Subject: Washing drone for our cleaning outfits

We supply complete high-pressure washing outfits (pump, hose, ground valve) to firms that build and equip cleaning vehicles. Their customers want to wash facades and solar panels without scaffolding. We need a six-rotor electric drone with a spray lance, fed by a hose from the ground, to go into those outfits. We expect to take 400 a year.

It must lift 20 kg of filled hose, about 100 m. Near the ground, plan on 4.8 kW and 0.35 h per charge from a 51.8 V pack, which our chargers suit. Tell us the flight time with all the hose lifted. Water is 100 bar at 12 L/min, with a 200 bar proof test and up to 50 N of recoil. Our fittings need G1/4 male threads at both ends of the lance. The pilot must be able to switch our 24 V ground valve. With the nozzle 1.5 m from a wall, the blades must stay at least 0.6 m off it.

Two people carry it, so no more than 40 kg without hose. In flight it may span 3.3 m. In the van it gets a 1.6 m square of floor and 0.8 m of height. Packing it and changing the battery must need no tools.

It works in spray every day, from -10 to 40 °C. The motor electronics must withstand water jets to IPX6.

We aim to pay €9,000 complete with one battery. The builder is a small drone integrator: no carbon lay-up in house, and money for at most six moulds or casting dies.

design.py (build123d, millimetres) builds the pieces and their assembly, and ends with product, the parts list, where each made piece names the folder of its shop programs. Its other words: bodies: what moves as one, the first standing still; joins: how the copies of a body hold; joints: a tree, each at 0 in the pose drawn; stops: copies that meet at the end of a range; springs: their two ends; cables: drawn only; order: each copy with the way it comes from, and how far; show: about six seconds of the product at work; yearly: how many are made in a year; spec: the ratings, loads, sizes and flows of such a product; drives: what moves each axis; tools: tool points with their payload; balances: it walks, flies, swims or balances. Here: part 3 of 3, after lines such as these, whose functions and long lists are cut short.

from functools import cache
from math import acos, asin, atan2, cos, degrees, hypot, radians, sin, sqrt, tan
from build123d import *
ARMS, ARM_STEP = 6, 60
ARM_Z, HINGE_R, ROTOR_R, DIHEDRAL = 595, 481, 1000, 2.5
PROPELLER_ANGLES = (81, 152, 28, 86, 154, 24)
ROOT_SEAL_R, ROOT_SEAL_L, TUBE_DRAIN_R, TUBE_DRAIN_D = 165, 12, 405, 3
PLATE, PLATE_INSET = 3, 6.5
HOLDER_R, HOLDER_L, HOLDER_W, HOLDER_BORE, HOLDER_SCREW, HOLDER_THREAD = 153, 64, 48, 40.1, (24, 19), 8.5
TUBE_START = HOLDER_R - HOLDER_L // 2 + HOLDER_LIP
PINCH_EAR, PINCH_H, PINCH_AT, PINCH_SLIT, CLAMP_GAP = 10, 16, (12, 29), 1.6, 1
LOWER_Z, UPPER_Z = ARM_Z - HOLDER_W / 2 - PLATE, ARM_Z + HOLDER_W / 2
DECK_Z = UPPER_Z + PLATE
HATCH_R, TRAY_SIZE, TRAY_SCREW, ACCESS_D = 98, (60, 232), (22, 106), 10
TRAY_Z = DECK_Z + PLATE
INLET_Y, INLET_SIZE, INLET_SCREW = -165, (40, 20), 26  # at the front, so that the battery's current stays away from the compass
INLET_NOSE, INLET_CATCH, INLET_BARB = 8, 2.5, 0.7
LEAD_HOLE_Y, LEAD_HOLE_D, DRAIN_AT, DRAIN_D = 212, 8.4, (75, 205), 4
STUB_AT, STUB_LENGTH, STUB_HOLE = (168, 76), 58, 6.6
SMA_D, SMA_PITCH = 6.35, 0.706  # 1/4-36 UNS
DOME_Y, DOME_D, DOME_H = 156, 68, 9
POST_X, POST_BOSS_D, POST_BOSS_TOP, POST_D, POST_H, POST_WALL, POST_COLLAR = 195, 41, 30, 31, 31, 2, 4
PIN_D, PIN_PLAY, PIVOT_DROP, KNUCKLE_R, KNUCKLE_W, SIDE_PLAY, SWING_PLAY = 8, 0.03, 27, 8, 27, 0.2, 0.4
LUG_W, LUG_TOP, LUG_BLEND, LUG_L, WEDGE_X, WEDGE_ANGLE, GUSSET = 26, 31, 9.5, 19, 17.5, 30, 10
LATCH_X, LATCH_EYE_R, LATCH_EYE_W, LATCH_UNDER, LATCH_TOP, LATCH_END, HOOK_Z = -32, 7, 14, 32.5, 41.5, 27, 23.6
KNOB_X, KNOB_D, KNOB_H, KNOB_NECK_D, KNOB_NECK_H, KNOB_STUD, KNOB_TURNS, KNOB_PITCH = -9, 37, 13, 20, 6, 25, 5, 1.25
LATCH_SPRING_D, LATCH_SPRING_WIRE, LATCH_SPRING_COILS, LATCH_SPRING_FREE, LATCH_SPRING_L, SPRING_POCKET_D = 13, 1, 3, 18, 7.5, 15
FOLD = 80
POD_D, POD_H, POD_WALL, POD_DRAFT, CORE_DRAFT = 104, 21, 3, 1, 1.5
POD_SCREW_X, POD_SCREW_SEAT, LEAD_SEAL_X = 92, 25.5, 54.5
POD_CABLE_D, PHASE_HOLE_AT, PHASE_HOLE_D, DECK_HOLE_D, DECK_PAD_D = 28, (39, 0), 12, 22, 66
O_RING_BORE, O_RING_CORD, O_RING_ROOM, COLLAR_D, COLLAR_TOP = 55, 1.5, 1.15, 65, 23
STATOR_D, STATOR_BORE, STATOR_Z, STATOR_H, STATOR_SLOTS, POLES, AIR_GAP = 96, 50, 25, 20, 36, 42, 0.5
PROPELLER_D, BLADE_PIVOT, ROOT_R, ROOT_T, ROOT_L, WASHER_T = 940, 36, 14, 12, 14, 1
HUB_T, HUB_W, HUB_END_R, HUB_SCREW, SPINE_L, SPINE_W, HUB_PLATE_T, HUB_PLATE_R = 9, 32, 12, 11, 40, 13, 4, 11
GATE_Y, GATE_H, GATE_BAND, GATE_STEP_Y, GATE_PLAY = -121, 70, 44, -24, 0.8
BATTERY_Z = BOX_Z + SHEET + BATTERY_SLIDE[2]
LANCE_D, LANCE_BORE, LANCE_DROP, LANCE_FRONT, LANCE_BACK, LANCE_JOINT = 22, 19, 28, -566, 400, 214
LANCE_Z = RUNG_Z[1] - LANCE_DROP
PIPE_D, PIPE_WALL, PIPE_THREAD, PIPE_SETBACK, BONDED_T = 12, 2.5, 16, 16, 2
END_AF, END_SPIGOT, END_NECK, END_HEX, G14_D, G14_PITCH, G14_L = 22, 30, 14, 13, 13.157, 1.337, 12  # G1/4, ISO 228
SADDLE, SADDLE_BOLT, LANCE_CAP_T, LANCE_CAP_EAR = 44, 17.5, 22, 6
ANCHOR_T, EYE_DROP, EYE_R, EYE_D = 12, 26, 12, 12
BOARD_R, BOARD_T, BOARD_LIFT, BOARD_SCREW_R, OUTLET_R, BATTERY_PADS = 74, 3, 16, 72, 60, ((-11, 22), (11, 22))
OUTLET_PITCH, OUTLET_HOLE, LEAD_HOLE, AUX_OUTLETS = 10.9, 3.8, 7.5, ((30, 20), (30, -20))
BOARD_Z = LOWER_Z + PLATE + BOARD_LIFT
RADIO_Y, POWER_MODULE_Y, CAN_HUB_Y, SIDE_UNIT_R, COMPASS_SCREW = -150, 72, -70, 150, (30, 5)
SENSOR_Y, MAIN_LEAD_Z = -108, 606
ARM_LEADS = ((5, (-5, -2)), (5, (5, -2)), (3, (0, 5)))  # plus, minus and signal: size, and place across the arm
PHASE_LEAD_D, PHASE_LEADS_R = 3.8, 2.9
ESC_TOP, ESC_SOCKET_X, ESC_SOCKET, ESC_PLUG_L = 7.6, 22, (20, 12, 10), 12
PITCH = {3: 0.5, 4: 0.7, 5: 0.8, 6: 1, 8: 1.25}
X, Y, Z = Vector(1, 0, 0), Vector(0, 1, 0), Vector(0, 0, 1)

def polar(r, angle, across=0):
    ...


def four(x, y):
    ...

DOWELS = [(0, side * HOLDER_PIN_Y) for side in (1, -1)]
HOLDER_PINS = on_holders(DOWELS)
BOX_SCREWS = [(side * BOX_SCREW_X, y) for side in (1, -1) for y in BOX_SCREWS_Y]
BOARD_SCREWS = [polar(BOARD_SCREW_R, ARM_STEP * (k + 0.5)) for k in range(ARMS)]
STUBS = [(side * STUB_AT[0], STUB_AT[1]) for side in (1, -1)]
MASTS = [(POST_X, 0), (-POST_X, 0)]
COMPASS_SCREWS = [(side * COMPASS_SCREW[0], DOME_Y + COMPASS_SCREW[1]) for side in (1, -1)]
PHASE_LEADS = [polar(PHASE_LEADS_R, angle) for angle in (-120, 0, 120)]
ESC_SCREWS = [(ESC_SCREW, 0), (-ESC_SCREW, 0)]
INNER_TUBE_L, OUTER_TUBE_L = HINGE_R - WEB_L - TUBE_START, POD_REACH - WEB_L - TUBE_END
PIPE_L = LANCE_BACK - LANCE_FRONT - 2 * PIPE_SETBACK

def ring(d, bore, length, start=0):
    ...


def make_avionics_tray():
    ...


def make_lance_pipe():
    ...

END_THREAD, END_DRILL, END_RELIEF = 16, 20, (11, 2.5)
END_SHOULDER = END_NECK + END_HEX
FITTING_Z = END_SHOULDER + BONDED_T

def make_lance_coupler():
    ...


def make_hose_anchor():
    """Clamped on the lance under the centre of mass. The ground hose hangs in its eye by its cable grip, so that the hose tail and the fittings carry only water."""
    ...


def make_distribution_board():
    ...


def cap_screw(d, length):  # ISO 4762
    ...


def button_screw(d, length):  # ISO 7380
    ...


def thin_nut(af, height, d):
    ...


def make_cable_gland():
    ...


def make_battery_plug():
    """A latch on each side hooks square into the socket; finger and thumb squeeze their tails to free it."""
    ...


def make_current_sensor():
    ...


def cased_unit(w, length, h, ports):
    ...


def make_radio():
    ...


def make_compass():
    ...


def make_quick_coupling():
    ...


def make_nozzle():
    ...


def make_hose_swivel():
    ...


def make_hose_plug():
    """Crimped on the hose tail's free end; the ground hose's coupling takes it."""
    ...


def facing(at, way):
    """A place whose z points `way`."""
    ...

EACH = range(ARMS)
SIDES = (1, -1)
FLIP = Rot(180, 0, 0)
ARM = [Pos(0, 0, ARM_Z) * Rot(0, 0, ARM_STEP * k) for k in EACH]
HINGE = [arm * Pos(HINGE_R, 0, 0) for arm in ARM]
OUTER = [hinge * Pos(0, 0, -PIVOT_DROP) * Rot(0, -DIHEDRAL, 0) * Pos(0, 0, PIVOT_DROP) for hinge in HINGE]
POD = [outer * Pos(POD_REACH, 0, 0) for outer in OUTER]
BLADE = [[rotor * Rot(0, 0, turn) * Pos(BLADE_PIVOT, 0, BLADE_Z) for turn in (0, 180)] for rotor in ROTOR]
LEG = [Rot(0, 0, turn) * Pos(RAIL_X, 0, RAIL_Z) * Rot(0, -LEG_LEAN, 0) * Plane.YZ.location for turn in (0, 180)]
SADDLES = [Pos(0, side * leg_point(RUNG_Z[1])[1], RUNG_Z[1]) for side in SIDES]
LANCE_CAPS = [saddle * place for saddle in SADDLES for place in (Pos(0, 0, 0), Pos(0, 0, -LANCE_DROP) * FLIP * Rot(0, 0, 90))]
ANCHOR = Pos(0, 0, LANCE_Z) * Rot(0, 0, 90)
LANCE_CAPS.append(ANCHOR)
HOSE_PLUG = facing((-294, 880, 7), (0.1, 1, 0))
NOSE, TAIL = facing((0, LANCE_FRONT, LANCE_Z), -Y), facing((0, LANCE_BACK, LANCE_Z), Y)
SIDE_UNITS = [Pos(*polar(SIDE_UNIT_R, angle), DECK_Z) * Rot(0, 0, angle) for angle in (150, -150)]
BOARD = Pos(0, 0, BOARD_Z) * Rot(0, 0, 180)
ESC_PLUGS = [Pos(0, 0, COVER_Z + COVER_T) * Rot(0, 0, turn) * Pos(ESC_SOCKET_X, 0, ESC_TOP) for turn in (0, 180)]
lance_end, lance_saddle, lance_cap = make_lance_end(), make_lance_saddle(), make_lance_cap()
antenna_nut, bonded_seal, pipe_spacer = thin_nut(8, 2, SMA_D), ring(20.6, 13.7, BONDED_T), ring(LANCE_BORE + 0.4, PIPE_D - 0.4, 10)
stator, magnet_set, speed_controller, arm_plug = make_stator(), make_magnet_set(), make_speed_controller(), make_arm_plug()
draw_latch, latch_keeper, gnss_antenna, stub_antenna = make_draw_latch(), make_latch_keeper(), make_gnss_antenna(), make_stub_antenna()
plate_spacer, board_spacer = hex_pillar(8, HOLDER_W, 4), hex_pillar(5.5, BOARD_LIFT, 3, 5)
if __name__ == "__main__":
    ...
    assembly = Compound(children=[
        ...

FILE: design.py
        Pos(0, INLET_Y, LOWER_Z - INLET_NOSE) * make_battery_plug(),  # Battery plug-1
        Pos(-BATTERY_PADS[1][0], SENSOR_Y, LOWER_Z + PLATE) * make_current_sensor(),  # Current sensor-1

        BOARD * make_distribution_board(),  # Distribution board-1
        *[Pos(x, y, LOWER_Z + PLATE) * board_spacer for x, y in BOARD_SCREWS],  # Board spacer
        *[Pos(x, y, BOARD_Z + BOARD_T) * button_screw(3, 8) for x, y in BOARD_SCREWS],  # Board screw, thread lock
        *[Rot(0, 0, ARM_STEP * k) * Pos(OUTLET_R, 0, BOARD_Z + BOARD_T) * arm_plug for k in EACH],  # Arm plug
        Pos(0, 0, DECK_Z) * make_avionics_tray(),  # Avionics tray-1
        *[Pos(x, y, TRAY_Z) * button_screw(3, 6) for x, y in four(*TRAY_SCREW)],  # Tray screw, thread lock
        Pos(0, 0, TRAY_Z) * cased_unit(50, 74, 22, 5),  # Flight controller-1
        Pos(0, POWER_MODULE_Y, TRAY_Z) * cased_unit(40, 48, 14, 2),  # Power module-1
        Pos(0, RADIO_Y, DECK_Z) * make_radio(),  # Radio-1
        Pos(0, CAN_HUB_Y, TRAY_Z) * cased_unit(44, 62, 14, 5),  # CAN hub-1
        SIDE_UNITS[0] * cased_unit(40, 32, 14, 2),  # Valve relay-1
        SIDE_UNITS[1] * cased_unit(56, 44, 16, 2),  # RTK receiver-1
        *[Pos(x, y, DECK_Z) * gnss_antenna for x, y in MASTS],  # GNSS antenna
        Pos(0, DOME_Y, DECK_Z) * make_compass(),  # Compass-1
        *[Pos(x, y, DECK_Z + 3) * button_screw(3, 6) for x, y in COMPASS_SCREWS],  # Compass screw, nylon patch
        *[Pos(x, y, LOWER_Z) * stub_antenna for x, y in STUBS],  # Radio antenna
        *[Pos(x, y, LOWER_Z + PLATE) * antenna_nut for x, y in STUBS],  # Antenna nut
        Pos(0, LEAD_HOLE_Y, LOWER_Z) * make_cable_gland(),  # Cable gland-1
        Pos(0, LEAD_HOLE_Y, LOWER_Z + PLATE) * thin_nut(11, 3, 8),  # Gland nut-1

        *[place * lance_saddle for place in SADDLES],  # Lance saddle
        ANCHOR * make_hose_anchor(),  # Hose anchor-1
        *[place * lance_cap for place in LANCE_CAPS],  # Lance cap
        *[place * Pos(0, side * SADDLE_BOLT, LANCE_CAP_EAR + CLAMP_GAP / 2) * cap_screw(4, 14) for place in LANCE_CAPS for side in SIDES],  # Lance screw, thread lock
        NOSE * FLIP * ring(LANCE_D, LANCE_BORE, LANCE_JOINT - LANCE_FRONT),  # Front lance tube-1
        TAIL * FLIP * ring(LANCE_D, LANCE_BORE, LANCE_BACK - LANCE_JOINT),  # Rear lance tube-1
        facing((0, LANCE_JOINT, LANCE_Z), Y) * make_lance_coupler(),  # Lance coupler-1
        NOSE * Pos(0, 0, -PIPE_SETBACK) * FLIP * make_lance_pipe(),  # Lance pipe-1
        *[NOSE * Pos(0, 0, -PIPE_SETBACK - PIPE_L * i / 3) * pipe_spacer for i in (1, 2)],  # Pipe spacer
        *[end * lance_end for end in (NOSE, TAIL)],  # Lance end
        *[end * Pos(0, 0, END_SHOULDER) * bonded_seal for end in (NOSE, TAIL)],  # Bonded seal
        NOSE * Pos(0, 0, FITTING_Z) * make_quick_coupling(),  # Quick coupling-1
        NOSE * Pos(0, 0, FITTING_Z) * make_nozzle(),  # Nozzle-1
        TAIL * Pos(0, 0, FITTING_Z) * make_hose_swivel(),  # Hose swivel-1
        HOSE_PLUG * make_hose_plug(),  # Hose plug-1
    ])


# ---------------------------------------------------------------- the product
def copies(name, count, index=0):
    """The index-th run of `count` copies."""
    return [f"{name}-{index * count + i + 1}" for i in range(count)]


def screws(name, count, index=0):
    """The rotors shake everything, so each machine screw is set with medium thread lock."""
    return copies(f"{name} screw, thread lock", count, index)


def of_arm(k, **counts):
    return [copy for name, count in counts.items() for copy in copies(name.replace("_screw", " screw, thread lock").replace("_", " "), count, k)]


def point(place, x=0, y=0, z=0):
    return list((place * Pos(x, y, z)).position)


def way(place, x=0, y=0, z=0):
    return list(((place * Pos(x, y, z)).position - place.position).normalized())


def made(name, material, finish, **more):
    return {name: {"folder": name.lower().replace(" ", "_"), "material": material, "finish": finish, **more}}


def bought(name, what, finish=None, material=None, grams=None, **more):
    return {name: {"bought": what, **{key: value for key, value in (("finish", finish), ("material", material), ("grams", grams)) if value}, **more}}


def thread(male, d, start, end, at=(0, 0), pitch=None):
    return {"male": male, "d": d, "pitch": pitch or PITCH[d], "from": [*at, start], "to": [*at, end]}


def put(what, start=None, travel=30, **more):
    return {"put": [what] if isinstance(what, str) else what, **({"from": list(start), "travel": travel} if start else {}), **more}


def blade_name(k):
    return "Propeller blade CW" if k % 2 else "Propeller blade CCW"


ALU, HARD_ALU, SHEET_ALU, CAST_ALU = "aluminium 6061-T6", "aluminium 7075-T6", "aluminium 5052-H32", "aluminium A380"
ANODISED, POWDER, STEEL, CARBON = "#1c1d1f anodised", "#1a1a1b paint", "stainless steel", "#2b2d30 plastic"
TEAL, BLACK = "#2fb5b2 plastic", "#19191a plastic"
UP, DOWN = (0, 0, 1), (0, 0, -1)
PIECES = {}

for piece in (
        made("Lower plate", ALU, ANODISED), made("Upper plate", ALU, ANODISED), made("Avionics tray", ALU, ANODISED), made("Arm holder", ALU, "aluminium"),
        made("Shell", "PA6-GF30", BLACK), made("Canopy", "ASA", TEAL), made("Antenna post", "ASA", TEAL), made("Canopy latch", "PA12", BLACK),
        made("Name plate", SHEET_ALU, "aluminium"),
        *(made(name, ALU, POWDER) for name in ("Leg frame", "Top rail", "Upper rung", "Lower rung", "Tie rail")),
        *(made(name, ALU, ANODISED) for name in ("Leg socket", "Leg cap", "Inner hinge", "Outer hinge", "Rotor cap", "Lance coupler", "Lance saddle", "Lance cap", "Hose anchor")),
        *(made(name, "stainless steel 303", STEEL) for name in ("Latch pin", "Rotor shaft", "Bearing spacer", "Blade pivot")), made("Hinge pin", "stainless steel 420", STEEL),
        made("Pod housing", CAST_ALU, POWDER), made("Pod cover", CAST_ALU, POWDER), made("Latch spring", "stainless steel 304", STEEL),
        made("Pod gasket", "rubber EPDM", "black rubber"), made("Stator carrier", ALU, "aluminium"), made("Rotor ring", "mild steel S235", POWDER),
        *(made(name, HARD_ALU, ANODISED) for name in ("Fold latch", "Propeller hub", "Hub plate")),
        made("Battery carrier", SHEET_ALU, POWDER), made("Battery stop", SHEET_ALU, POWDER), made("Battery gate", SHEET_ALU, POWDER),
        made("Lance pipe", "stainless steel 316", STEEL, threads=[thread(True, PIPE_D, end, end + side * PIPE_THREAD, pitch=1) for end, side in ((0, 1), (PIPE_L, -1))]),
        made("Lance end", "stainless steel 316", STEEL, threads=[thread(False, PIPE_D, -END_SPIGOT, END_THREAD - END_SPIGOT, pitch=1)]),
        made("Distribution board", "FR4", "green"),
        *(bought(f"Propeller blade {hand}", f"folding propeller blade 37 inch {hand}, solid, with bronze bush, from a balanced pair", "#3a3c3f plastic", "carbon fibre filled nylon PA6-CF30", 120)
          for hand in ("CCW", "CW")),
        bought("Inner arm tube", f"roll-wrapped carbon fibre tube 40 x 37, {INNER_TUBE_L} long, jig-drilled", CARBON, "carbon fibre", 96),
        bought("Outer arm tube", f"roll-wrapped carbon fibre tube 40 x 37, {OUTER_TUBE_L} long, jig-drilled", CARBON, "carbon fibre", 127),
        bought("Front lance tube", f"roll-wrapped carbon fibre tube 22 x 19, {LANCE_JOINT - LANCE_FRONT} long", CARBON, "carbon fibre", 120),
        bought("Rear lance tube", f"roll-wrapped carbon fibre tube 22 x 19, {LANCE_BACK - LANCE_JOINT} long", CARBON, "carbon fibre", 26),
        *(bought(f"{name} screw, thread lock", size, STEEL, "stainless steel A2") for name, size in (
            ("Holder", "ISO7380 M5x10"), ("Pinch", "ISO4762 M5x16"), ("Root", "ISO7380 M4x10"), ("Spacer", "ISO7380 M4x10"), ("Shell", "ISO7380 M3x8"), ("Leg", "ISO4762 M5x20"),
            ("Latch pin", "ISO7380 M5x8"), ("Hinge pin", "ISO7380 M5x8"), ("Cover", "ISO7380 M3x8"), ("Controller", "ISO7380 M3x6"), ("Motor", "ISO4762 M4x10"), ("Shaft", "ISO4762 M5x12"),
            ("Hub", "ISO4762 M4x16"), ("Blade", "ISO7380 M5x30"), ("Carrier", "ISO7380 M3x6"), ("Draw latch", "ISO7380 M3x5"), ("Socket", "ISO7380 M3x6"), ("Board", "ISO7380 M3x8"),
            ("Tray", "ISO7380 M3x6"), ("Lance", "ISO4762 M4x14"), ("Leg socket", "ISO7380 M5x12"), ("Pod", "ISO7380 M4x8"))),
        bought("Compass screw, nylon patch", "ISO7380 M3x6", STEEL, "stainless steel A2"),
        *(bought(name, size, "blackened steel", "stainless steel A2") for name, size in (
            ("Tube screw, thread lock", "ISO7380 M3x5"), ("Pod cap screw, thread lock", "ISO4762 M4x16"), ("Canopy screw", "TAPPING 2.9x9.5"))),
        *(bought(f"{name} pin", "spring pin ISO 8752 5 x 10", STEEL, "stainless steel 420", 1) for name in ("Holder", "Rail")),
        bought("Bearing wave washer", "wave washer for a 28 mm bearing, 22.6 x 27.4 x 0.3", STEEL, "stainless spring steel 301", 0.5, flexible=True),
        bought("Carrier O-ring", f"ORING {O_RING_BORE}x{O_RING_CORD}", "black rubber", "rubber EPDM"),
        bought("Drag washer", "polyurethane rubber washer 9.7 x 16 x 2, 90 Shore A", "black rubber", "rubber", 0.3),
        bought("Pod vent", "self-adhesive breather patch 7 mm, membrane on polyester, IP67", "#d8d8d8 plastic", "PET", 0.1),
        bought("Shell washer", "large washer ISO 7093 M3", STEEL, "stainless steel", 0.4),
        *(bought(f"{name} washer", "large washer ISO 7093 M5", STEEL, "stainless steel", 1.5) for name in ("Shaft", "Blade")),
        bought("Friction washer", "acetal washer 10.2 x 22 x 1", "#202020 plastic", "acetal (POM)", 0.4),
        bought("Blade spring", "disc spring DIN 2093 C 20, 20 x 10.2 x 0.5", STEEL, "stainless spring steel 301", 0.9, flexible=True),
        bought("Plate spacer", "hexagon spacer M4 x 48, female both ends", "#b0281e paint", "aluminium", 6.5, threads=[thread(False, 4, 0, 10), thread(False, 4, HOLDER_W, HOLDER_W - 10)]),
        bought("Board spacer", "hexagon spacer M3 x 16, male and female", "brass", "nickel-plated brass", 3, threads=[thread(True, 3, 0, -5), thread(False, 3, BOARD_LIFT, BOARD_LIFT - 10)]),
        bought("Lock knob", "fluted knob 37 with M8 x 25 stainless stud and locking patch", BLACK, "PA6 on stainless steel", 28, threads=[thread(True, 8, 0, -KNOB_STUD)]),
        bought("Hinge bush", "wrapped plain bush 8 x 10 x 12, stainless back, PTFE lined", STEEL, "stainless steel", 2.5),
        *(bought(f"Bearing {ring} ring", "deep groove ball bearing 6001-2RS C3, 12 x 28 x 8", STEEL, "stainless steel", grams) for ring, grams in (("outer", 13), ("inner", 8))),
        bought("Stator", "frameless outrunner motor 9620, 100 rpm/V, 51.8 V 3500 W, sensorless, potted windings", "copper", "electrical steel and copper", 480),
        bought("Magnet set", "frameless outrunner motor 9620, 100 rpm/V, 51.8 V 3500 W, sensorless, potted windings", "nickel", "neodymium", 72),
        bought("Speed controller", "field-oriented speed controller, 60.9 V 90 A peak, CAN, potted", "#1f5f3a plastic", "aluminium and epoxy", 105, threads=[thread(False, 3, 0, 5.5, at) for at in ESC_SCREWS]),
        bought("Supply plug", "keyed plug, 2 poles 90 A peak and CAN pair", "#e8b812 plastic", "PA6", 8), bought("Phase plug", "keyed plug, 3 poles 90 A peak", "#e8b812 plastic", "PA6", 8),
        *(bought(name, what, "black rubber", "rubber EPDM", grams) for name, what, grams in (
            ("Arm grommet", "grommet 39 x 46 x 2.5", 7), ("Lead seal", "three-hole cable seal 28 x 9", 6), ("Phase seal", "three-hole cable seal 12 x 6", 0.7), ("Pipe spacer", "rubber sleeve 11.6 x 19.4 x 10", 2),
            ("Root seal", "three-hole cable seal 37 x 12", 16))),
        bought("Cable gland", "cable gland M8 x 1.25, for 3 to 5 mm", BLACK, "PA6", 2, threads=[thread(True, 8, 0, 8)]),
        bought("Gland nut", "lock nut M8 x 1.25 for a cable gland", BLACK, "PA6", 0.3, threads=[thread(False, 8, 0, 3)]),
        bought("Canopy seal", "self-adhesive foam sealing strip 2.4 x 4", "black rubber", "foam", 3),
        bought("Louvre mesh", "self-adhesive water-repellent vent mesh 124 x 41", "#101010 plastic", "PET", 1),
        bought("Bonded seal", "bonded seal G1/4, 13.7 x 20.6 x 2, self-centring, with NBR lip", STEEL, "stainless steel", 2.5),
        bought("Rail plug", "ribbed tube plug 30 x 2", "black rubber", "rubber EPDM", 5),
        bought("Battery", "semi-solid lithium battery pack 14S 51.8 V 41 Ah, 5 C lasting and 10 C peak, in a hard case, with protection board, fuse and thermistor", "#232426 plastic", "PC-ABS", 10000),
        bought("Battery pad", "self-adhesive soft foam pad 40 x 120 x 12, 12 kPa, bevelled, faced with UHMW-PE slip film", "black rubber", "foam", 6),
        bought("Battery slide", "self-adhesive nylon slide strip 20 x 230 x 0.5", BLACK, "PA6", 3),
        bought("Battery socket", "two-pole anti-spark panel socket, 250 A, 500 A peak", BLACK, "PA6", 45), bought("Battery plug", "two-pole anti-spark plug with two squeeze latches, 250 A, 500 A peak", BLACK, "PA6", 52),
        bought("Current sensor", "Hall current sensor 500 A, 5 V", BLACK, "PA6", 25), bought("Valve relay", "CAN relay module, 5 V 0.5 W, isolated contact 30 V 3 A with surge diode", BLACK, "ABS", 22),
        bought("Draw latch", "over-centre draw latch with safety catch", STEEL, "stainless steel", 38), bought("Latch keeper", "keeper for an over-centre draw latch", "blackened steel", "stainless steel", 9),
        bought("Arm plug", "XT90 plug and board socket, 90 A peak", "#e8b812 plastic", "PA6", 16),
        bought("Flight controller", "flight controller with damped IMU and barometer, 5 V 4 W", "#55585c paint", "aluminium", 90),
        bought("Power module", "power module, 60.9 V to 5 V 3 A, with voltage and current monitor", BLACK, "aluminium", 42),
        bought("Radio", "control and telemetry radio with fan, 12 V 5 W", BLACK, "aluminium", 75),
        bought("CAN hub", "CAN hub, 10 ports, 5 V", BLACK, "ABS", 38), bought("RTK receiver", "dual-antenna RTK receiver, 5 V 1.5 W", BLACK, "aluminium", 55),
        bought("GNSS antenna", "helical GNSS antenna with M3 stud", BLACK, "PC", 16, threads=[thread(True, 3, 0, -PLATE)]),
        bought("Compass", "GNSS and compass puck on its stand, 5 V", "#d8d8d8 plastic", "ABS", 44),
        bought("Radio antenna", "2.4 GHz stub antenna on an SMA bulkhead", "black rubber", "TPU", 10, threads=[thread(True, SMA_D, 0, 10, pitch=SMA_PITCH)]),
        bought("Antenna nut", "toothed nut for an SMA bulkhead", "brass", "brass", 0.4, threads=[thread(False, SMA_D, 0, 2, pitch=SMA_PITCH)]),
        bought("Quick coupling", "1/4 inch quick coupling, G1/4 female, 280 bar", "brass", "brass", 75, threads=[thread(False, G14_D, 0, G14_L, pitch=G14_PITCH)]),
        bought("Nozzle", "1/4 inch quick-change flat-jet nozzle, 25 degrees", STEEL, "stainless steel", 12),
        bought("Hose plug", "1/4 inch quick-coupling plug with crimp ferrule, 280 bar", STEEL, "stainless steel", 45),
        bought("Hose swivel", "swivel hose end G1/4 female, 280 bar", STEEL, "stainless steel", 52, threads=[thread(False, G14_D, 0, G14_L, pitch=G14_PITCH)])):
    PIECES.update(piece)

KNOB_LIFT, KNOB_OUT = KNOB_TURNS * KNOB_PITCH, (KNOB_STUD + LUG_TOP - LATCH_TOP) / KNOB_PITCH + 1
NECK_EDGE = (KNOB_X + KNOB_NECK_D / 2 - LATCH_X, LATCH_TOP + KNOB_LIFT - LUG_TOP)
LATCH_LIFT = degrees(atan2(NECK_EDGE[1], NECK_EDGE[0]) - asin((LATCH_TOP - LUG_TOP) / hypot(*NECK_EDGE)))
SPINE_CORNER = (BLADE_PIVOT - SPINE_L / 2, SPINE_W / 2)
BLADE_FOLD = 180 - degrees(asin(ROOT_R / hypot(*SPINE_CORNER)) + atan2(SPINE_CORNER[1], SPINE_CORNER[0]))

BODIES, JOINTS, STOPS, DRIVES, JOINS, SPRINGS, ARM_STEPS, PROPELLER_STEPS = {"frame": ["Lower plate-1"]}, [], [], [], [], [], [], []
for k in EACH:
    n, out, across, axis = k + 1, way(OUTER[k], x=1), way(ARM[k], y=1), way(POD[k], z=1)
    inward, back, under = way(ARM[k], x=-1), way(ARM[k], y=-1), way(POD[k], z=-1)
    blades, washers = copies(blade_name(k), 2, k // 2), copies("Friction washer", 4, k)
    outer_rings, inner_rings, bushes = copies("Bearing outer ring", 2, k), copies("Bearing inner ring", 2, k), copies("Hinge bush", 2, k)
    drag_washers = copies("Drag washer", 2, k)
    tube_screws, hinge_screws, latch_screws = (screws(name, 2, k) for name in ("Tube", "Hinge pin", "Latch pin"))
    BODIES[f"knob {n}"], BODIES[f"latch {n}"] = [f"Lock knob-{n}"], [f"Fold latch-{n}", f"Latch spring-{n}"]
    BODIES[f"arm {n}"] = of_arm(k, Outer_hinge=1, Hinge_pin=1, Hinge_pin_screw=2, Outer_arm_tube=1, Pod_housing=1, Pod_cap_screw=4, Pod_cover=1, Pod_gasket=1, Cover_screw=6,
                                Lead_seal=1, Phase_seal=1, Speed_controller=1, Controller_screw=2, Stator_carrier=1, Motor_screw=4, Stator=1, Pod_screw=1, Pod_vent=1,
                                Supply_plug=1, Phase_plug=1, Bearing_wave_washer=1) + outer_rings + tube_screws[1:] + [f"Carrier O-ring-{n}"]
    BODIES[f"rotor {n}"] = of_arm(k, Rotor_cap=1, Rotor_ring=1, Magnet_set=1, Rotor_shaft=1, Bearing_spacer=1, Shaft_washer=1, Shaft_screw=1, Propeller_hub=1, Hub_screw=4,
                                  Hub_plate=1, Blade_pivot=2, Blade_spring=2, Blade_washer=2, Blade_screw=2) + inner_rings + washers
    JOINTS += [
        {"name": f"knob {n}", "type": "screw", "on": "frame", "moves": f"knob {n}", "at": point(HINGE[k], KNOB_X, 0, LATCH_TOP), "axis": UP, "pitch": KNOB_PITCH, "range": [0, 360 * KNOB_OUT],
         "comes_out": True},
        {"name": f"latch {n}", "type": "hinge", "on": "frame", "moves": f"latch {n}", "at": point(HINGE[k], LATCH_X, 0, LUG_TOP), "axis": back, "range": [0, LATCH_LIFT],
         "after": {f"knob {n}": 360 * KNOB_TURNS}, "holds_by": [f"Lock knob-{n}", f"Fold latch-{n}"]},
        {"name": f"fold {n}", "type": "hinge", "on": "frame", "moves": f"arm {n}", "at": point(HINGE[k], z=-PIVOT_DROP), "axis": across, "range": [0, FOLD],
         "after": {f"knob {n}": 360 * KNOB_TURNS, f"latch {n}": LATCH_LIFT}, "holds_by": [f"Fold latch-{n}", f"Outer hinge-{n}"]},
        {"name": f"rotor {n}", "type": "hinge", "on": f"arm {n}", "moves": f"rotor {n}", "at": point(POD[k], z=STATOR_Z), "axis": axis}]
    STOPS += [{"joint": f"fold {n}", "at": end, "between": [f"Outer hinge-{n}", f"Inner hinge-{n}"]} for end in (0, FOLD)]
    STOPS += [{"joint": f"latch {n}", "at": 0, "between": [f"Fold latch-{n}", f"Outer hinge-{n}"]}, {"joint": f"latch {n}", "at": LATCH_LIFT, "between": [f"Fold latch-{n}", f"Lock knob-{n}"]}]
    SPRINGS.append({"copy": f"Latch spring-{n}", "from": [f"latch {n}", point(HINGE[k], KNOB_X, 0, LATCH_TOP - LATCH_SPRING_L)], "to": [f"knob {n}", point(HINGE[k], KNOB_X, 0, LATCH_TOP)]})
    for i, letter in enumerate("ab"):
        name = f"blade {n}{letter}"
        BODIES[name] = [blades[i]]
        JOINTS.append({"name": name, "type": "hinge", "on": f"rotor {n}", "moves": name, "at": point(BLADE[k][i]), "axis": axis, "range": [-BLADE_FOLD, BLADE_FOLD],
                       "holds_by": [washers[2 * i + 1], blades[i]]})
        STOPS += [{"joint": name, "at": side * BLADE_FOLD, "between": [blades[i], f"Propeller hub-{n}"]} for side in SIDES]
    DRIVES.append({"joint": f"rotor {n}", "by": [f"Stator-{n}", f"Magnet set-{n}"], "rated": 4, "peak": 8.5, "speed": 5180 * 6, "brake": False})  # 42 and 90 A in the phases, at 100 rpm/V
    JOINS += [[f"{a}-{n}", f"{b}-{n}", how] for a, b, how in (
        ("Inner arm tube", "Arm holder", "clamp"), ("Inner arm tube", "Inner hinge", "glue"), ("Outer arm tube", "Outer hinge", "glue"), ("Outer arm tube", "Pod housing", "clamp"),
        ("Lead seal", "Pod housing", "press"), ("Phase seal", "Pod housing", "press"), ("Root seal", "Inner arm tube", "press"), ("Stator", "Stator carrier", "glue"), ("Pod vent", "Pod cover", "glue"),
        ("Supply plug", "Speed controller", "press"), ("Phase plug", "Speed controller", "press"), ("Rotor ring", "Rotor cap", "press"), ("Magnet set", "Rotor ring", "glue"), ("Rotor shaft", "Rotor cap", "press"))]
    JOINS += [[copy, f"Inner hinge-{n}", "press"] for copy in bushes] + [[outer_rings[0], f"Stator carrier-{n}", "press"]]
    JOINS += [[copy, f"Arm holder-{n}", "press"] for index in (k, ARMS + k) for copy in copies("Holder pin", len(DOWELS), index)]
    JOINS.append([f"Arm plug-{n}", "Distribution board-1", "solder"])  # only the socket is soldered; the arm's plug pulls out of it
    JOINS.append([f"Arm grommet-{n}", "Shell-1", "snap"])
    ARM_STEPS += [
        {"group": f"bell {n}", "steps": [put(f"Rotor cap-{n}"), put(f"Rotor shaft-{n}", axis, 45), put(f"Rotor ring-{n}", under), put(f"Magnet set-{n}", under)]},
        {"group": f"motor {n}", "steps": [
            put(f"Stator carrier-{n}"), put(f"Stator-{n}", axis), put([outer_rings[0], inner_rings[0]], under), put(f"Bearing spacer-{n}", axis), put(f"Bearing wave washer-{n}", axis),
            put([outer_rings[1], inner_rings[1]], axis), put(f"@bell {n}", axis, 40), put(f"Shaft washer-{n}", under), put(screws("Shaft", 1, k), under), put(f"Carrier O-ring-{n}", under)]},
        {"group": f"controller {n}", "steps": [  # it is plugged in while it hangs below the pod, on the leads' service loops
            put(f"Pod cover-{n}"), put(f"Pod vent-{n}", under), put(f"Speed controller-{n}", axis), put(screws("Controller", 2, k), under), put(f"Pod gasket-{n}", axis, 35),
            put(f"Supply plug-{n}", back, 60), put(f"Phase plug-{n}", across, 60)]},
        {"group": f"pod {n}", "steps": [
            put(f"Pod housing-{n}"), put(f"Lead seal-{n}", way(POD[k], x=-1), 75), put(f"Phase seal-{n}", under, 45), put(f"@motor {n}", axis), put(screws("Motor", 4, k), under, 60)]},
        {"group": f"boom {n}", "steps": [
            put(f"Inner hinge-{n}"), put(bushes[0], across), put(bushes[1], back), put(drag_washers[0], across), put(drag_washers[1], back),
            put(f"Inner arm tube-{n}", inward, 60), put(f"Root seal-{n}", inward, 60), put(f"Outer hinge-{n}", out), put(f"Hinge pin-{n}", across, 55),
            put(hinge_screws[0], across), put(hinge_screws[1], back), put(f"Outer arm tube-{n}", out, 60), put(tube_screws[0], UP), put(tube_screws[1], axis),
            put(f"Fold latch-{n}", UP), put(f"Latch pin-{n}", across, 40), put(latch_screws[0], across), put(latch_screws[1], back), put(f"Latch spring-{n}", UP), put(f"Lock knob-{n}", UP),
            put(f"@pod {n}", out, 70), put(screws("Pod", 1, k), under), put(screws("Pod cap", 4, k), axis),
            put(f"@controller {n}", under, 40), put(screws("Cover", 6, k), under)]},
        put(f"@boom {n}", way(ARM[k], x=1), 170)]
    PROPELLER_STEPS += [
        {"group": f"propeller {n}", "steps": [
            put(f"Propeller hub-{n}"), put(copies("Blade pivot", 2, k), axis), put(washers[0::2], axis), put(blades, axis), put(washers[1::2], axis), put(f"Hub plate-{n}", axis),
            put(copies("Blade spring", 2, k), axis), put(copies("Blade washer", 2, k), axis), put(screws("Blade", 2, k), axis)]},
        put(f"@propeller {n}", axis), put(screws("Hub", 4, k), axis)]

# The leg frames are bent in T4; the landing gear is TIG-welded in a jig, aged to T6 and then coated
ON_TRAY, ON_DECK = ["Flight controller-1", "Power module-1", "CAN hub-1"], ["Radio-1", "Valve relay-1", "RTK receiver-1"]
JOINS += [[leg, tube, "weld"] for leg in copies("Leg frame", 2) for tube in copies("Upper rung", 2) + copies("Lower rung", 2)]
JOINS += [[f"Leg frame-{n}", f"Top rail-{n}", "weld"] for n in (1, 2)] + [[rail, rung, "weld"] for rail in copies("Tie rail", 2) for rung in copies("Upper rung", 2)]
JOINS += [[f"Rail plug-{n}", f"Top rail-{rail}", "press"] for n, rail in zip((1, 2, 3, 4), (1, 2, 2, 1))]
JOINS += [[unit, "Avionics tray-1", "glue"] for unit in ON_TRAY] + [[unit, "Upper plate-1", "glue"] for unit in ON_DECK]  # adhesive foam tape, which peels off for a change
JOINS += [[copy, "Canopy-1", "glue"] for copy in copies("Antenna post", 2) + copies("Louvre mesh", 2)]
JOINS += [[latch, "Shell-1", "snap"] for latch in copies("Canopy latch", 4)] + [[spacer, "Lance pipe-1", "press"] for spacer in copies("Pipe spacer", 2)]
JOINS += [["Battery plug-1", "Battery socket-1", "snap"], ["Current sensor-1", "Lower plate-1", "glue"]] + [[slide, "Battery carrier-1", "glue"] for slide in copies("Battery slide", 2)]
JOINS += [[pin_copy, socket, "press"] for pin_copy, socket in zip(copies("Rail pin", 4), copies("Leg socket", 4))]
JOINS += [[f"Lance cap-{n}", tube, "clamp"] for n, tube in enumerate(("Lower rung-1", "Rear lance tube-1", "Lower rung-2", "Front lance tube-1", "Front lance tube-1"), 1)]
JOINS += [["Battery stop-1", "Battery carrier-1", "weld"], ["Name plate-1", "Shell-1", "glue"], ["Canopy seal-1", "Shell-1", "glue"], ["Battery pad-1", "Lower plate-1", "glue"],
          ["Front lance tube-1", "Lance coupler-1", "glue"], ["Rear lance tube-1", "Lance coupler-1", "glue"], ["Nozzle-1", "Quick coupling-1", "snap"]]

FRONT, REAR, RIGHT, LEFT = (0, -1, 0), (0, 1, 0), (1, 0, 0), (-1, 0, 0)
ORDER = [
    put("Leg frame-1"), put("Top rail-1", way(LEG[0], y=1)),
    {"group": "ladder", "steps": [put("Upper rung-1"), put(copies("Tie rail", 2), FRONT), put("Upper rung-2", FRONT)]},
    put("@ladder", LEFT), put(copies("Lower rung", 2), LEFT), put("Leg frame-2", LEFT), put("Top rail-2", way(LEG[1], y=1)),
    put(copies("Rail plug", 2), REAR), put(copies("Rail plug", 2, 1), FRONT),
    {"group": "airframe", "steps": [
        put("Shell-1"), put("Name plate-1", FRONT), *(put(f"Arm grommet-{k + 1}", way(ARM[k], x=1)) for k in EACH),
        put("Lower plate-1", UP, 70), put(copies("Shell washer", 8), DOWN), put(screws("Shell", 8), DOWN),
        put(copies("Leg socket", 4), DOWN), put(copies("Rail pin", 4), DOWN), put(screws("Leg socket", 8), UP), put("Current sensor-1", UP, 60),
        put("Cable gland-1", DOWN), put("Gland nut-1", UP), put(copies("Radio antenna", 2), DOWN), put(copies("Antenna nut", 2), UP), put("Battery socket-1", UP), put(screws("Socket", 2), UP),
        put(copies("Board spacer", ARMS), UP), {"group": "board", "steps": [put("Distribution board-1"), put(copies("Arm plug", ARMS), UP)]}, put("@board", UP, 50), put(screws("Board", ARMS), UP),
        put(copies("Plate spacer", 4), UP), put(screws("Spacer", 4), DOWN), put(copies("Arm holder", ARMS), UP, 70), put(copies("Holder pin", len(HOLDER_PINS)), DOWN), put(screws("Holder", 4 * ARMS), DOWN),
        put("Upper plate-1", UP), put(copies("Holder pin", len(HOLDER_PINS), 1), UP), put(screws("Spacer", 4, 1), UP), put(screws("Holder", 4 * ARMS, 1), UP),
        *ARM_STEPS, put(screws("Root", ARMS), UP), put(screws("Pinch", 2 * ARMS), UP, 50), put("Battery pad-1", DOWN),
        {"group": "box", "steps": [put("Battery carrier-1"), put("Battery stop-1", REAR, 110), put(copies("Battery slide", 2), path=[[0, 0, 10], [0, -400, 0]])]},
        put("@box", DOWN), put(screws("Carrier", len(BOX_SCREWS)), DOWN), put("Latch keeper-1", RIGHT), put("Latch keeper-2", LEFT),
        put(screws("Draw latch", 2, 2), RIGHT), put(screws("Draw latch", 2, 3), LEFT)]},
    put("@airframe", UP, 200), put(["Leg cap-1", "Leg cap-4"], path=[[0, 0, -30], [120, 0, 0]]), put(["Leg cap-2", "Leg cap-3"], path=[[0, 0, -30], [-120, 0, 0]]), put(screws("Leg", 8), DOWN),
    put("Avionics tray-1", UP), put(screws("Tray", 4), UP), put(ON_TRAY + ON_DECK, UP), put(copies("GNSS antenna", 2) + ["Compass-1"], UP), put(copies("Compass screw, nylon patch", 2), UP, 60),
    {"group": "lance", "steps": [
        put("Lance coupler-1"), put("Front lance tube-1", FRONT, 50), put("Rear lance tube-1", REAR, 50), put("Lance end-2", REAR, 40),
        {"group": "pipe", "steps": [put("Lance pipe-1"), put("Pipe spacer-1", FRONT, PIPE_L / 2), put("Pipe spacer-2", REAR, PIPE_L / 2)]}, put("@pipe", FRONT, PIPE_L + 40), put("Lance end-1", FRONT, 40),
        put("Bonded seal-1", FRONT), put("Quick coupling-1", FRONT), put("Nozzle-1", FRONT), put("Bonded seal-2", REAR), put("Hose swivel-1", REAR),
        put("Hose anchor-1", DOWN), put("Lance cap-5", UP), put(screws("Lance", 2, 4), UP)]},
    put(copies("Lance saddle", 2), DOWN), put(["Lance cap-1", "Lance cap-3"], UP), put(screws("Lance", 2) + screws("Lance", 2, 2), UP),
    put("@lance", DOWN), put(["Lance cap-2", "Lance cap-4"], DOWN), put(screws("Lance", 2, 1) + screws("Lance", 2, 3), DOWN),
    *PROPELLER_STEPS, put("Canopy seal-1", UP),
    {"group": "canopy", "steps": [put("Canopy-1"), put(copies("Antenna post", 2), UP), put(copies("Louvre mesh", 2), DOWN, 70), put(copies("Canopy latch", 4), DOWN), put(copies("Canopy screw", 8), UP)]}, put("@canopy", UP, 90),
    put("Battery-1", FRONT, 400), put("Battery gate-1", FRONT, 260),
    *(put(f"Draw latch-{n}", path=[[0, 3.5, 0], [15 * side, 0, 0]]) for n, side in zip((1, 2), SIDES)),
    put(screws("Draw latch", 2), RIGHT, 10), put(screws("Draw latch", 2, 1), LEFT, 10), put("Battery plug-1", path=[[0, 0, -30], [0, -150, 0]]), put("Hose plug-1", UP)]


def cable(d, finish, *stations):
    """Each station: its body, the place that it is measured in, the point, and the way the cable runs there."""
    return {"d": d, "finish": finish, "through": [[body, point(place, *at), way(place, *along)] for body, place, at, along in stations]}


def fixed(d, finish, *stations):
    return cable(d, finish, *(("frame", Pos(0, 0, 0), at, along) for at, along in stations))


SLACK_R, SLACK_START, SLACK_LEAD, SLEEVING_D, SLEEVING_REACH = 11, 205, 106, 16, 34


def along_arm(k, y, z):
    """A lead lies in two loose turns in the inner tube, which pay out what the folded arm needs."""
    arm, start, twist = f"arm {k + 1}", degrees(atan2(z, y)), radians(360) * SLACK_R / SLACK_LEAD
    turns = [("frame", ARM[k], (SLACK_START + SLACK_LEAD * a / 360, *polar(SLACK_R, start + a)), (1, *polar(0, start + a, twist))) for a in range(0, 721, 90)]
    return [*(("frame", ARM[k], (x, y, z), RIGHT) for x in (TUBE_START + 10, ROOT_SEAL_R + ROOT_SEAL_L + 2)), *turns, *over_fold(k, y, z),
            (arm, POD[k], (-LEAD_SEAL_X - 10, y, z), RIGHT), (arm, POD[k], (10 - LEAD_SEAL_X, y, z), RIGHT)]


def over_fold(k, y=0, z=0):
    return [("frame", HINGE[k], (-SLEEVING_REACH, y, z), RIGHT), (f"arm {k + 1}", OUTER[k], (SLEEVING_REACH, y, z), RIGHT)]


def service_loop(k, plug, lane, z):
    """Half a turn round the pod, to the plug on its far side: with the cover off and turned back, the plugs hang 45 below the rim."""
    arm, place = f"arm {k + 1}", POD[k] * Rot(0, 0, 180 * plug)
    return [(arm, place, (0.8 * lane - 29, 0.6 * lane - 14, z), (0.8, -1, 0)), (arm, place, (0, lane - 34, z - 3), (1, 0, -0.2)),
            (arm, POD[k] * ESC_PLUGS[plug], (-lane, -ESC_PLUG_L, 6), (0, 1, -0.2))]


# Rails
# 51.8 V (60.9 at most), 150 A in the hover with the full hose, 410 A briefly: battery, latched anti-spark plug (the isolator), 25 mm2 leads, current sensor, distribution board.
#   Board outlets 1 to 6, 68 A at full thrust each: XT90, two 6 mm2 leads, supply plug, speed controller, phase plug, three phase leads (90 A peak), stator.
#   The pack's fuse is their only one, as on all such aircraft, so the leads run in a braided sleeve over the fold; each controller limits its own current.
#   Fused branch, 2 A: power module.
# 12 V 0.5 A, from the board's converter: radio and its fan.
# 5 V 3 A, from the power module: current sensor and flight controller, and from this compass, RTK receiver and CAN hub.
# The hub links the six speed controllers and the valve relay to the flight controller, which stops the motors on radio command or failsafe.
# The thin lead takes the relay's isolated contact to the water valve on the ground, which has its own 24 V supply.
RED, DARK, WHITE = "red rubber", "black rubber", "white plastic"
PORT_Z, PAD_Z, PILOT_Z, UNIT_Z, WORLD = DECK_Z + 8, BOARD_Z + BOARD_T, TRAY_Z + 11, TRAY_Z + 7, Pos(0, 0, 0)


def hub_port(side, row, leaving=1):
    return "frame", WORLD, (side * 21, CAN_HUB_Y + 12 * row, UNIT_Z), (side * leaving, 0, 0)


CABLES = []
for k in EACH:
    arm, side, row = f"arm {k + 1}", 1 if k in (0, 1, 5) else -1, (1, 2, 2, 1, 0, 0)[k]
    CABLES += [cable(d, finish, ("frame", ARM[k], (OUTLET_R + 39, y, 0), RIGHT), *along_arm(k, y, z), *service_loop(k, 0, y, 3))
               for (d, (y, z)), finish in zip(ARM_LEADS, (RED, DARK))]
    beside_tray = [("frame", WORLD, (side * 42, 0, DECK_Z + 2), REAR)] * (row == 2)
    CABLES.append(cable(ARM_LEADS[2][0], WHITE, hub_port(side, row), *beside_tray, ("frame", ARM[k], (HATCH_R - 12, 0, DECK_Z - ARM_Z - 3), (0.8, 0, -1)),
                        *along_arm(k, *ARM_LEADS[2][1]), *service_loop(k, 0, 0, 8)))
    CABLES.append(cable(SLEEVING_D, DARK, *over_fold(k)))
    CABLES += [cable(PHASE_LEAD_D, DARK, *((arm, POD[k], (PHASE_HOLE_AT[0] + x, y, z), DOWN) for z in (STATOR_Z - 3, POD_H - 7)), *service_loop(k, 1, -1.6 * y, 2)) for x, y in PHASE_LEADS]
for (x, y), finish in zip(BATTERY_PADS, (DARK, RED)):
    CABLES += [fixed(10, finish, ((-x, INLET_Y, LOWER_Z + 8), (0, 0.2, 1)), ((-x, SENSOR_Y - 14, MAIN_LEAD_Z), REAR), ((-x, -y - 34, MAIN_LEAD_Z), REAR), ((-x, -y, PAD_Z), (0, 0.7, -1))),
               fixed(10, finish, ((-x, GATE_Y + 10, BATTERY_Z + 85), FRONT), ((-x, INLET_Y, LOWER_Z - INLET_NOSE - 20), (0, -0.3, 1)))]
CABLES += [
    fixed(4, RED, (point(BOARD, *AUX_OUTLETS[0], BOARD_T), UP), ((-52, 10, DECK_Z + 8), (0, 1, 0.4)), ((-46, 60, PILOT_Z), (0.5, 1, 0)), ((-19, POWER_MODULE_Y + 6, UNIT_Z), RIGHT)),
    fixed(4, RED, (point(BOARD, *AUX_OUTLETS[1], BOARD_T), UP), ((-58, -14, DECK_Z + 12), (-0.2, -1, 0.3)), ((-62, -112, PILOT_Z + 4), FRONT), ((-34, RADIO_Y + 12, PORT_Z), RIGHT)),
    fixed(4, WHITE, ((19, POWER_MODULE_Y + 6, UNIT_Z), RIGHT), ((44, 52, PILOT_Z + 4), FRONT), ((24, 24, PILOT_Z), LEFT)),
    fixed(3, WHITE, ((-BATTERY_PADS[1][0] - 11, SENSOR_Y, LOWER_Z + 15), (-1, 1, 1)), ((-40, -70, MAIN_LEAD_Z + 8), (0, 1, 0.2)), ((-36, 30, DECK_Z - 4), (0, 1, 0.2)),
          ((-19, POWER_MODULE_Y - 6, UNIT_Z), (1, 0.4, 0.2))),
    fixed(4, WHITE, ((24, -12, PILOT_Z), RIGHT), ((56, -50, PILOT_Z + 8), FRONT), ((58, -112, PILOT_Z), FRONT), ((34, RADIO_Y + 12, PORT_Z), LEFT)),
    cable(4, WHITE, ("frame", WORLD, (24, -24, PILOT_Z), RIGHT), ("frame", WORLD, (46, -54, PILOT_Z + 6), FRONT), hub_port(1, -1, -1)),
    cable(4, WHITE, ("frame", WORLD, (-24, -12, PILOT_Z), LEFT), ("frame", SIDE_UNITS[1], (-27, 6, 8), RIGHT)),
    cable(4, WHITE, hub_port(-1, -1), ("frame", WORLD, (-78, -20, PILOT_Z + 4), REAR), ("frame", SIDE_UNITS[0], (-19, 6, 7), RIGHT)),
    fixed(4, DARK, ((0, DOME_Y - 4, DECK_Z + 30), FRONT), ((0, POWER_MODULE_Y - 12, TRAY_Z + 20), FRONT), ((0, 37, TRAY_Z + 18), FRONT)),
    cable(2, DARK, ("frame", SIDE_UNITS[1], (0, -22, 8), FRONT), ("frame", WORLD, (7 - POST_X, 0, PORT_Z), LEFT)),
    cable(2, DARK, ("frame", SIDE_UNITS[1], (-10, 22, 8), REAR), ("frame", WORLD, (0, CAN_HUB_Y, DECK_Z + 26), RIGHT), ("frame", WORLD, (120, -15, DECK_Z + 14), (1, 0.3, 0)),
          ("frame", WORLD, (POST_X - 7, 0, PORT_Z), RIGHT)),
    *(fixed(2, DARK, ((side * 34, RADIO_Y, PORT_Z), (side, 0, 0)), ((side * 72, -90, DECK_Z + 24), REAR), ((side * 66, 0, DECK_Z + 24), REAR),
            ((side * 74, 38, DECK_Z - 2), (side * 0.6, 0.6, -1)), ((side * 130, 64, ARM_Z + 8), (side, 0.4, 0)), ((side * STUB_AT[0], STUB_AT[1], LOWER_Z + 10), DOWN)) for side in SIDES),
    fixed(3.5, DARK, (point(SIDE_UNITS[0], -19, -6, 7), way(SIDE_UNITS[0], x=-1)), ((-56, 62, DECK_Z - 2), (0.8, 0.5, -1)), ((-20, 115, ARM_Z + 4), (0, 1, -0.1)), ((-18, 186, ARM_Z + 6), (0.3, 1, 0)),
          ((0, LEAD_HOLE_Y, LOWER_Z + 9), DOWN), ((0, LEAD_HOLE_Y, LOWER_Z - 16), DOWN), ((0, 300, 385), (0, 1, -1)), ((16, 450, LANCE_Z + 8), (0, 1, -1)), ((0, 512, 122), (0, 0.3, -1)),
          ((14, 638, 2), (-0.3, 1, 0)), ((-21, 700, 2), (-0.5, 1, 0)), ((-64, 814, 2), (-0.5, 1, 0)), ((-132, 901, 2), (-0.6, 1, 0)), ((-200, 1040, 2), (-0.4, 1, 0))),
    # The hose tail, 6 mm bore, 280 bar; in flight it loops forward to the ground hose that hangs in the anchor
    fixed(10, DARK, ((0, LANCE_BACK + FITTING_Z + 42, LANCE_Z), REAR), ((0, 590, 253), (0, 1, -0.35)), ((-70, 635, 195), (-0.6, 0.4, -1)), ((-165, 680, 35), (-0.6, 0.5, -0.7)),
          ((-267, 769, 5), (-0.7, 0.7, 0)), (point(HOSE_PLUG), way(HOSE_PLUG, z=1)))]


def every(name, value):
    return {name.format(k + 1): value for k in EACH}


SIDE_ARMS, HOSE_EYE = (0, 3), point(ANCHOR, z=-EYE_DROP - EYE_D / 2)
STOWED = {f"blade {k + 1}{letter}": (ARM_STEP * k - PROPELLER_ANGLES[k] - turn) % 360 - 180 for k in EACH for letter, turn in (("a", 0), ("b", 180))}
product = {
    "name": "Heavy-lift washing hexacopter drone",
    "yearly": 400,
    "pieces": PIECES,
    "bodies": BODIES,
    "joins": JOINS,
    "joints": JOINTS,
    "stops": STOPS,
    "drives": DRIVES,
    "springs": SPRINGS,
    "balances": True,
    "tools": [{"on": "Hose anchor-1", "at": HOSE_EYE, "payload_kg": 20}],  # 100 m of filled hose
    "cables": CABLES,
    "order": ORDER,
    "show": [
        {"move": {**STOWED, **every("knob {}", 360 * KNOB_TURNS)}, "seconds": 0.8}, {"move": every("latch {}", LATCH_LIFT), "seconds": 0.3},
        {"move": every("fold {}", FOLD), "seconds": 1.1}, {"move": every("fold {}", 0), "seconds": 1.1},
        {"move": every("latch {}", 0), "seconds": 0.3}, {"move": {**dict.fromkeys(STOWED, 0), **every("knob {}", 0)}, "seconds": 0.8},
        {"move": {f"rotor {k + 1}": -1800 if k % 2 else 1800 for k in EACH}, "seconds": 3, "steady": True}],
    "spec": {
        "grams": 32000,
        "volts": 51.8, "watts": 4800, "run_hours": 0.35,  # near the ground; with all of the hose lifted it takes 7800 W, and flies 0.2 h
        "use": "vehicle, outdoor, wet", "celsius": [-10, 40],
        "loads": [*({"on": f"Pod housing-{k + 1}", "newtons": 260, "way": way(POD[k], z=1), "at": point(POD[k])} for k in SIDE_ARMS),
                  {"on": "Lance end-1", "newtons": 50, "way": REAR, "at": point(NOSE)}, {"on": "Hose anchor-1", "newtons": 200, "way": DOWN, "at": HOSE_EYE}, {"in": "Lance pipe-1", "bar": 200}],
        "flows": [{"of": "water", "bar": 100, "in": point(TAIL, z=FITTING_Z + 38), "out": point(NOSE, z=FITTING_Z + 20), "bore": 6}],
        "mates": [["Lance end-1", "G1/4"], ["Lance end-2", "G1/4"]]},
}
